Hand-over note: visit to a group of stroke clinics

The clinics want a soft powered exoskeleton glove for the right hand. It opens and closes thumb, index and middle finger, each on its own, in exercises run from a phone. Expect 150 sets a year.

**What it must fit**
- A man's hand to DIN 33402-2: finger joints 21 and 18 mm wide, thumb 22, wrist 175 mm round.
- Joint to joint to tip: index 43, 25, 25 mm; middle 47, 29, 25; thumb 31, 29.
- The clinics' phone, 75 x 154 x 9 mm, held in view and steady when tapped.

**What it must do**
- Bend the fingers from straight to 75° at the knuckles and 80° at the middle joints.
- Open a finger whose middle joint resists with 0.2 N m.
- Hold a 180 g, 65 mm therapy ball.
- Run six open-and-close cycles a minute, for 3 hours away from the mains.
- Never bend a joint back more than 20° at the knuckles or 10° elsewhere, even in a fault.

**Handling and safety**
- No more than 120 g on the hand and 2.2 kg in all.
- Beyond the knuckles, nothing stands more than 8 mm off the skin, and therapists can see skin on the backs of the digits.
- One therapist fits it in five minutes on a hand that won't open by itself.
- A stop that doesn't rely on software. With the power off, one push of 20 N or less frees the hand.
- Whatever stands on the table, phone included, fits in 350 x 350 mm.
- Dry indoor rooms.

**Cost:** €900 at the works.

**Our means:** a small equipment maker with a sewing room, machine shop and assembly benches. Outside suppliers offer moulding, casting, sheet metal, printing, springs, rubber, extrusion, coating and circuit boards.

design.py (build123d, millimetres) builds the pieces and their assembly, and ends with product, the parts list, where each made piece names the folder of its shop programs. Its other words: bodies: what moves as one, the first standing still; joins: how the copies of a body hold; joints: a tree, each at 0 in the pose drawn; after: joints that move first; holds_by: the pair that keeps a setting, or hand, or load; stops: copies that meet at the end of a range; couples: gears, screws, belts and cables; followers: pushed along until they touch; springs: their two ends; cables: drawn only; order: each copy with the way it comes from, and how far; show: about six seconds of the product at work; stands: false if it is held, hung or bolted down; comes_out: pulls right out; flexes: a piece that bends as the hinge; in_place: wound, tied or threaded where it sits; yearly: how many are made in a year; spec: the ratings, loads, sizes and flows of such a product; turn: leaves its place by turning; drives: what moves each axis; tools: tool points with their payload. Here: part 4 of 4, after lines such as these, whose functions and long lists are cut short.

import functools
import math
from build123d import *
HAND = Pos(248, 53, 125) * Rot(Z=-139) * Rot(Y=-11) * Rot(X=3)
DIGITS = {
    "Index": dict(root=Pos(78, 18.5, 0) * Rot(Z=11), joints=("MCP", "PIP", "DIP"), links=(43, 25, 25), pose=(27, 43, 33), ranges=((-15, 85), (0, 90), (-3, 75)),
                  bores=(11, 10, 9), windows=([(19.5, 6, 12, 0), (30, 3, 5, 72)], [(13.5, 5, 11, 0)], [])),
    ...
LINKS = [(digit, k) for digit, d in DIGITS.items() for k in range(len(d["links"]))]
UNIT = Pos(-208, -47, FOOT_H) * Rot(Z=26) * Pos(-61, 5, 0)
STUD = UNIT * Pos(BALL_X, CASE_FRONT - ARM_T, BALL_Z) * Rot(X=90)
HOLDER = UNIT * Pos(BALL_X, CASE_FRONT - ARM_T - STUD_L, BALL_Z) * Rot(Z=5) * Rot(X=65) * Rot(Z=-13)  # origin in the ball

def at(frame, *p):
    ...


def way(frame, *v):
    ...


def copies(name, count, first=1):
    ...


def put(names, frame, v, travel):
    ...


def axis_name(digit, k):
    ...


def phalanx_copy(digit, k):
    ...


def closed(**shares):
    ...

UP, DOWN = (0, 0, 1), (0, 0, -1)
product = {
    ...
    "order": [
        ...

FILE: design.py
        {"group": "holder", "steps": [
            {"put": ["Clamp body-1"]}, put("Clamp insert-1", HOLDER, (1, 0, 0), 12), put("Jaw pad-1", HOLDER, (1, 0, 0), 10),
            {"group": "ball", "steps": [{"put": ["Ball stud-1"]}, {**put("Ball cap-1", STUD, DOWN, 55), "turn": {"at": at(HOLDER, 0, 0, 0), "axis": way(STUD, 1, 0, 0), "angle": 25}}]},
            put("@ball", HOLDER, DOWN, 15), put(copies("Cap screw", 3), HOLDER, DOWN, 14),
            {"group": "jaw", "steps": [{"put": ["Clamp jaw-1"]}, put(copies("Guide pin", 2) + ["Jaw pad-2"], HOLDER, (-1, 0, 0), 12)]},
            put("@jaw", HOLDER, (1, 0, 0), 20), put("Clamp knob-1", HOLDER, (1, 0, 0), 35), put("Holder arm-1", STUD, DOWN, 10), put("Stud screw-1", STUD, DOWN, 15)]},
        put("@holder", STUD, UP, 20), put(copies("Arm screw", 2), STUD, UP, 12), put("Foot-5", UNIT, DOWN, 10),
        put(["Phone-1", "Phone screen-1"], HOLDER, UP, 20),
        put(["Hand-1"] + [phalanx_copy(*link) for link in LINKS], HAND, (-1, 0, 0), 200),
    ],
    "show": [
        {"move": closed(Index=0.05, Middle=0.05, Thumb=0.05), "seconds": 1.3},
        {"move": closed(Index=0.47, Middle=0.47, Thumb=0.3), "seconds": 1.4},
        {"move": closed(Index=0.1, Middle=0.1, Thumb=0.1), "seconds": 1.2},
        {"move": closed(Index=0.1, Middle=0.62, Thumb=0.62), "seconds": 1.7},
        {"move": {axis_name(digit, k): 0 for digit in DIGITS for k in range(2)}, "seconds": 1.2},
    ],
    "stands": False,  # the glove is worn
    "spec": {"grams": 2000, "volts": 11.1, "watts": 8, "run_hours": 3},
}
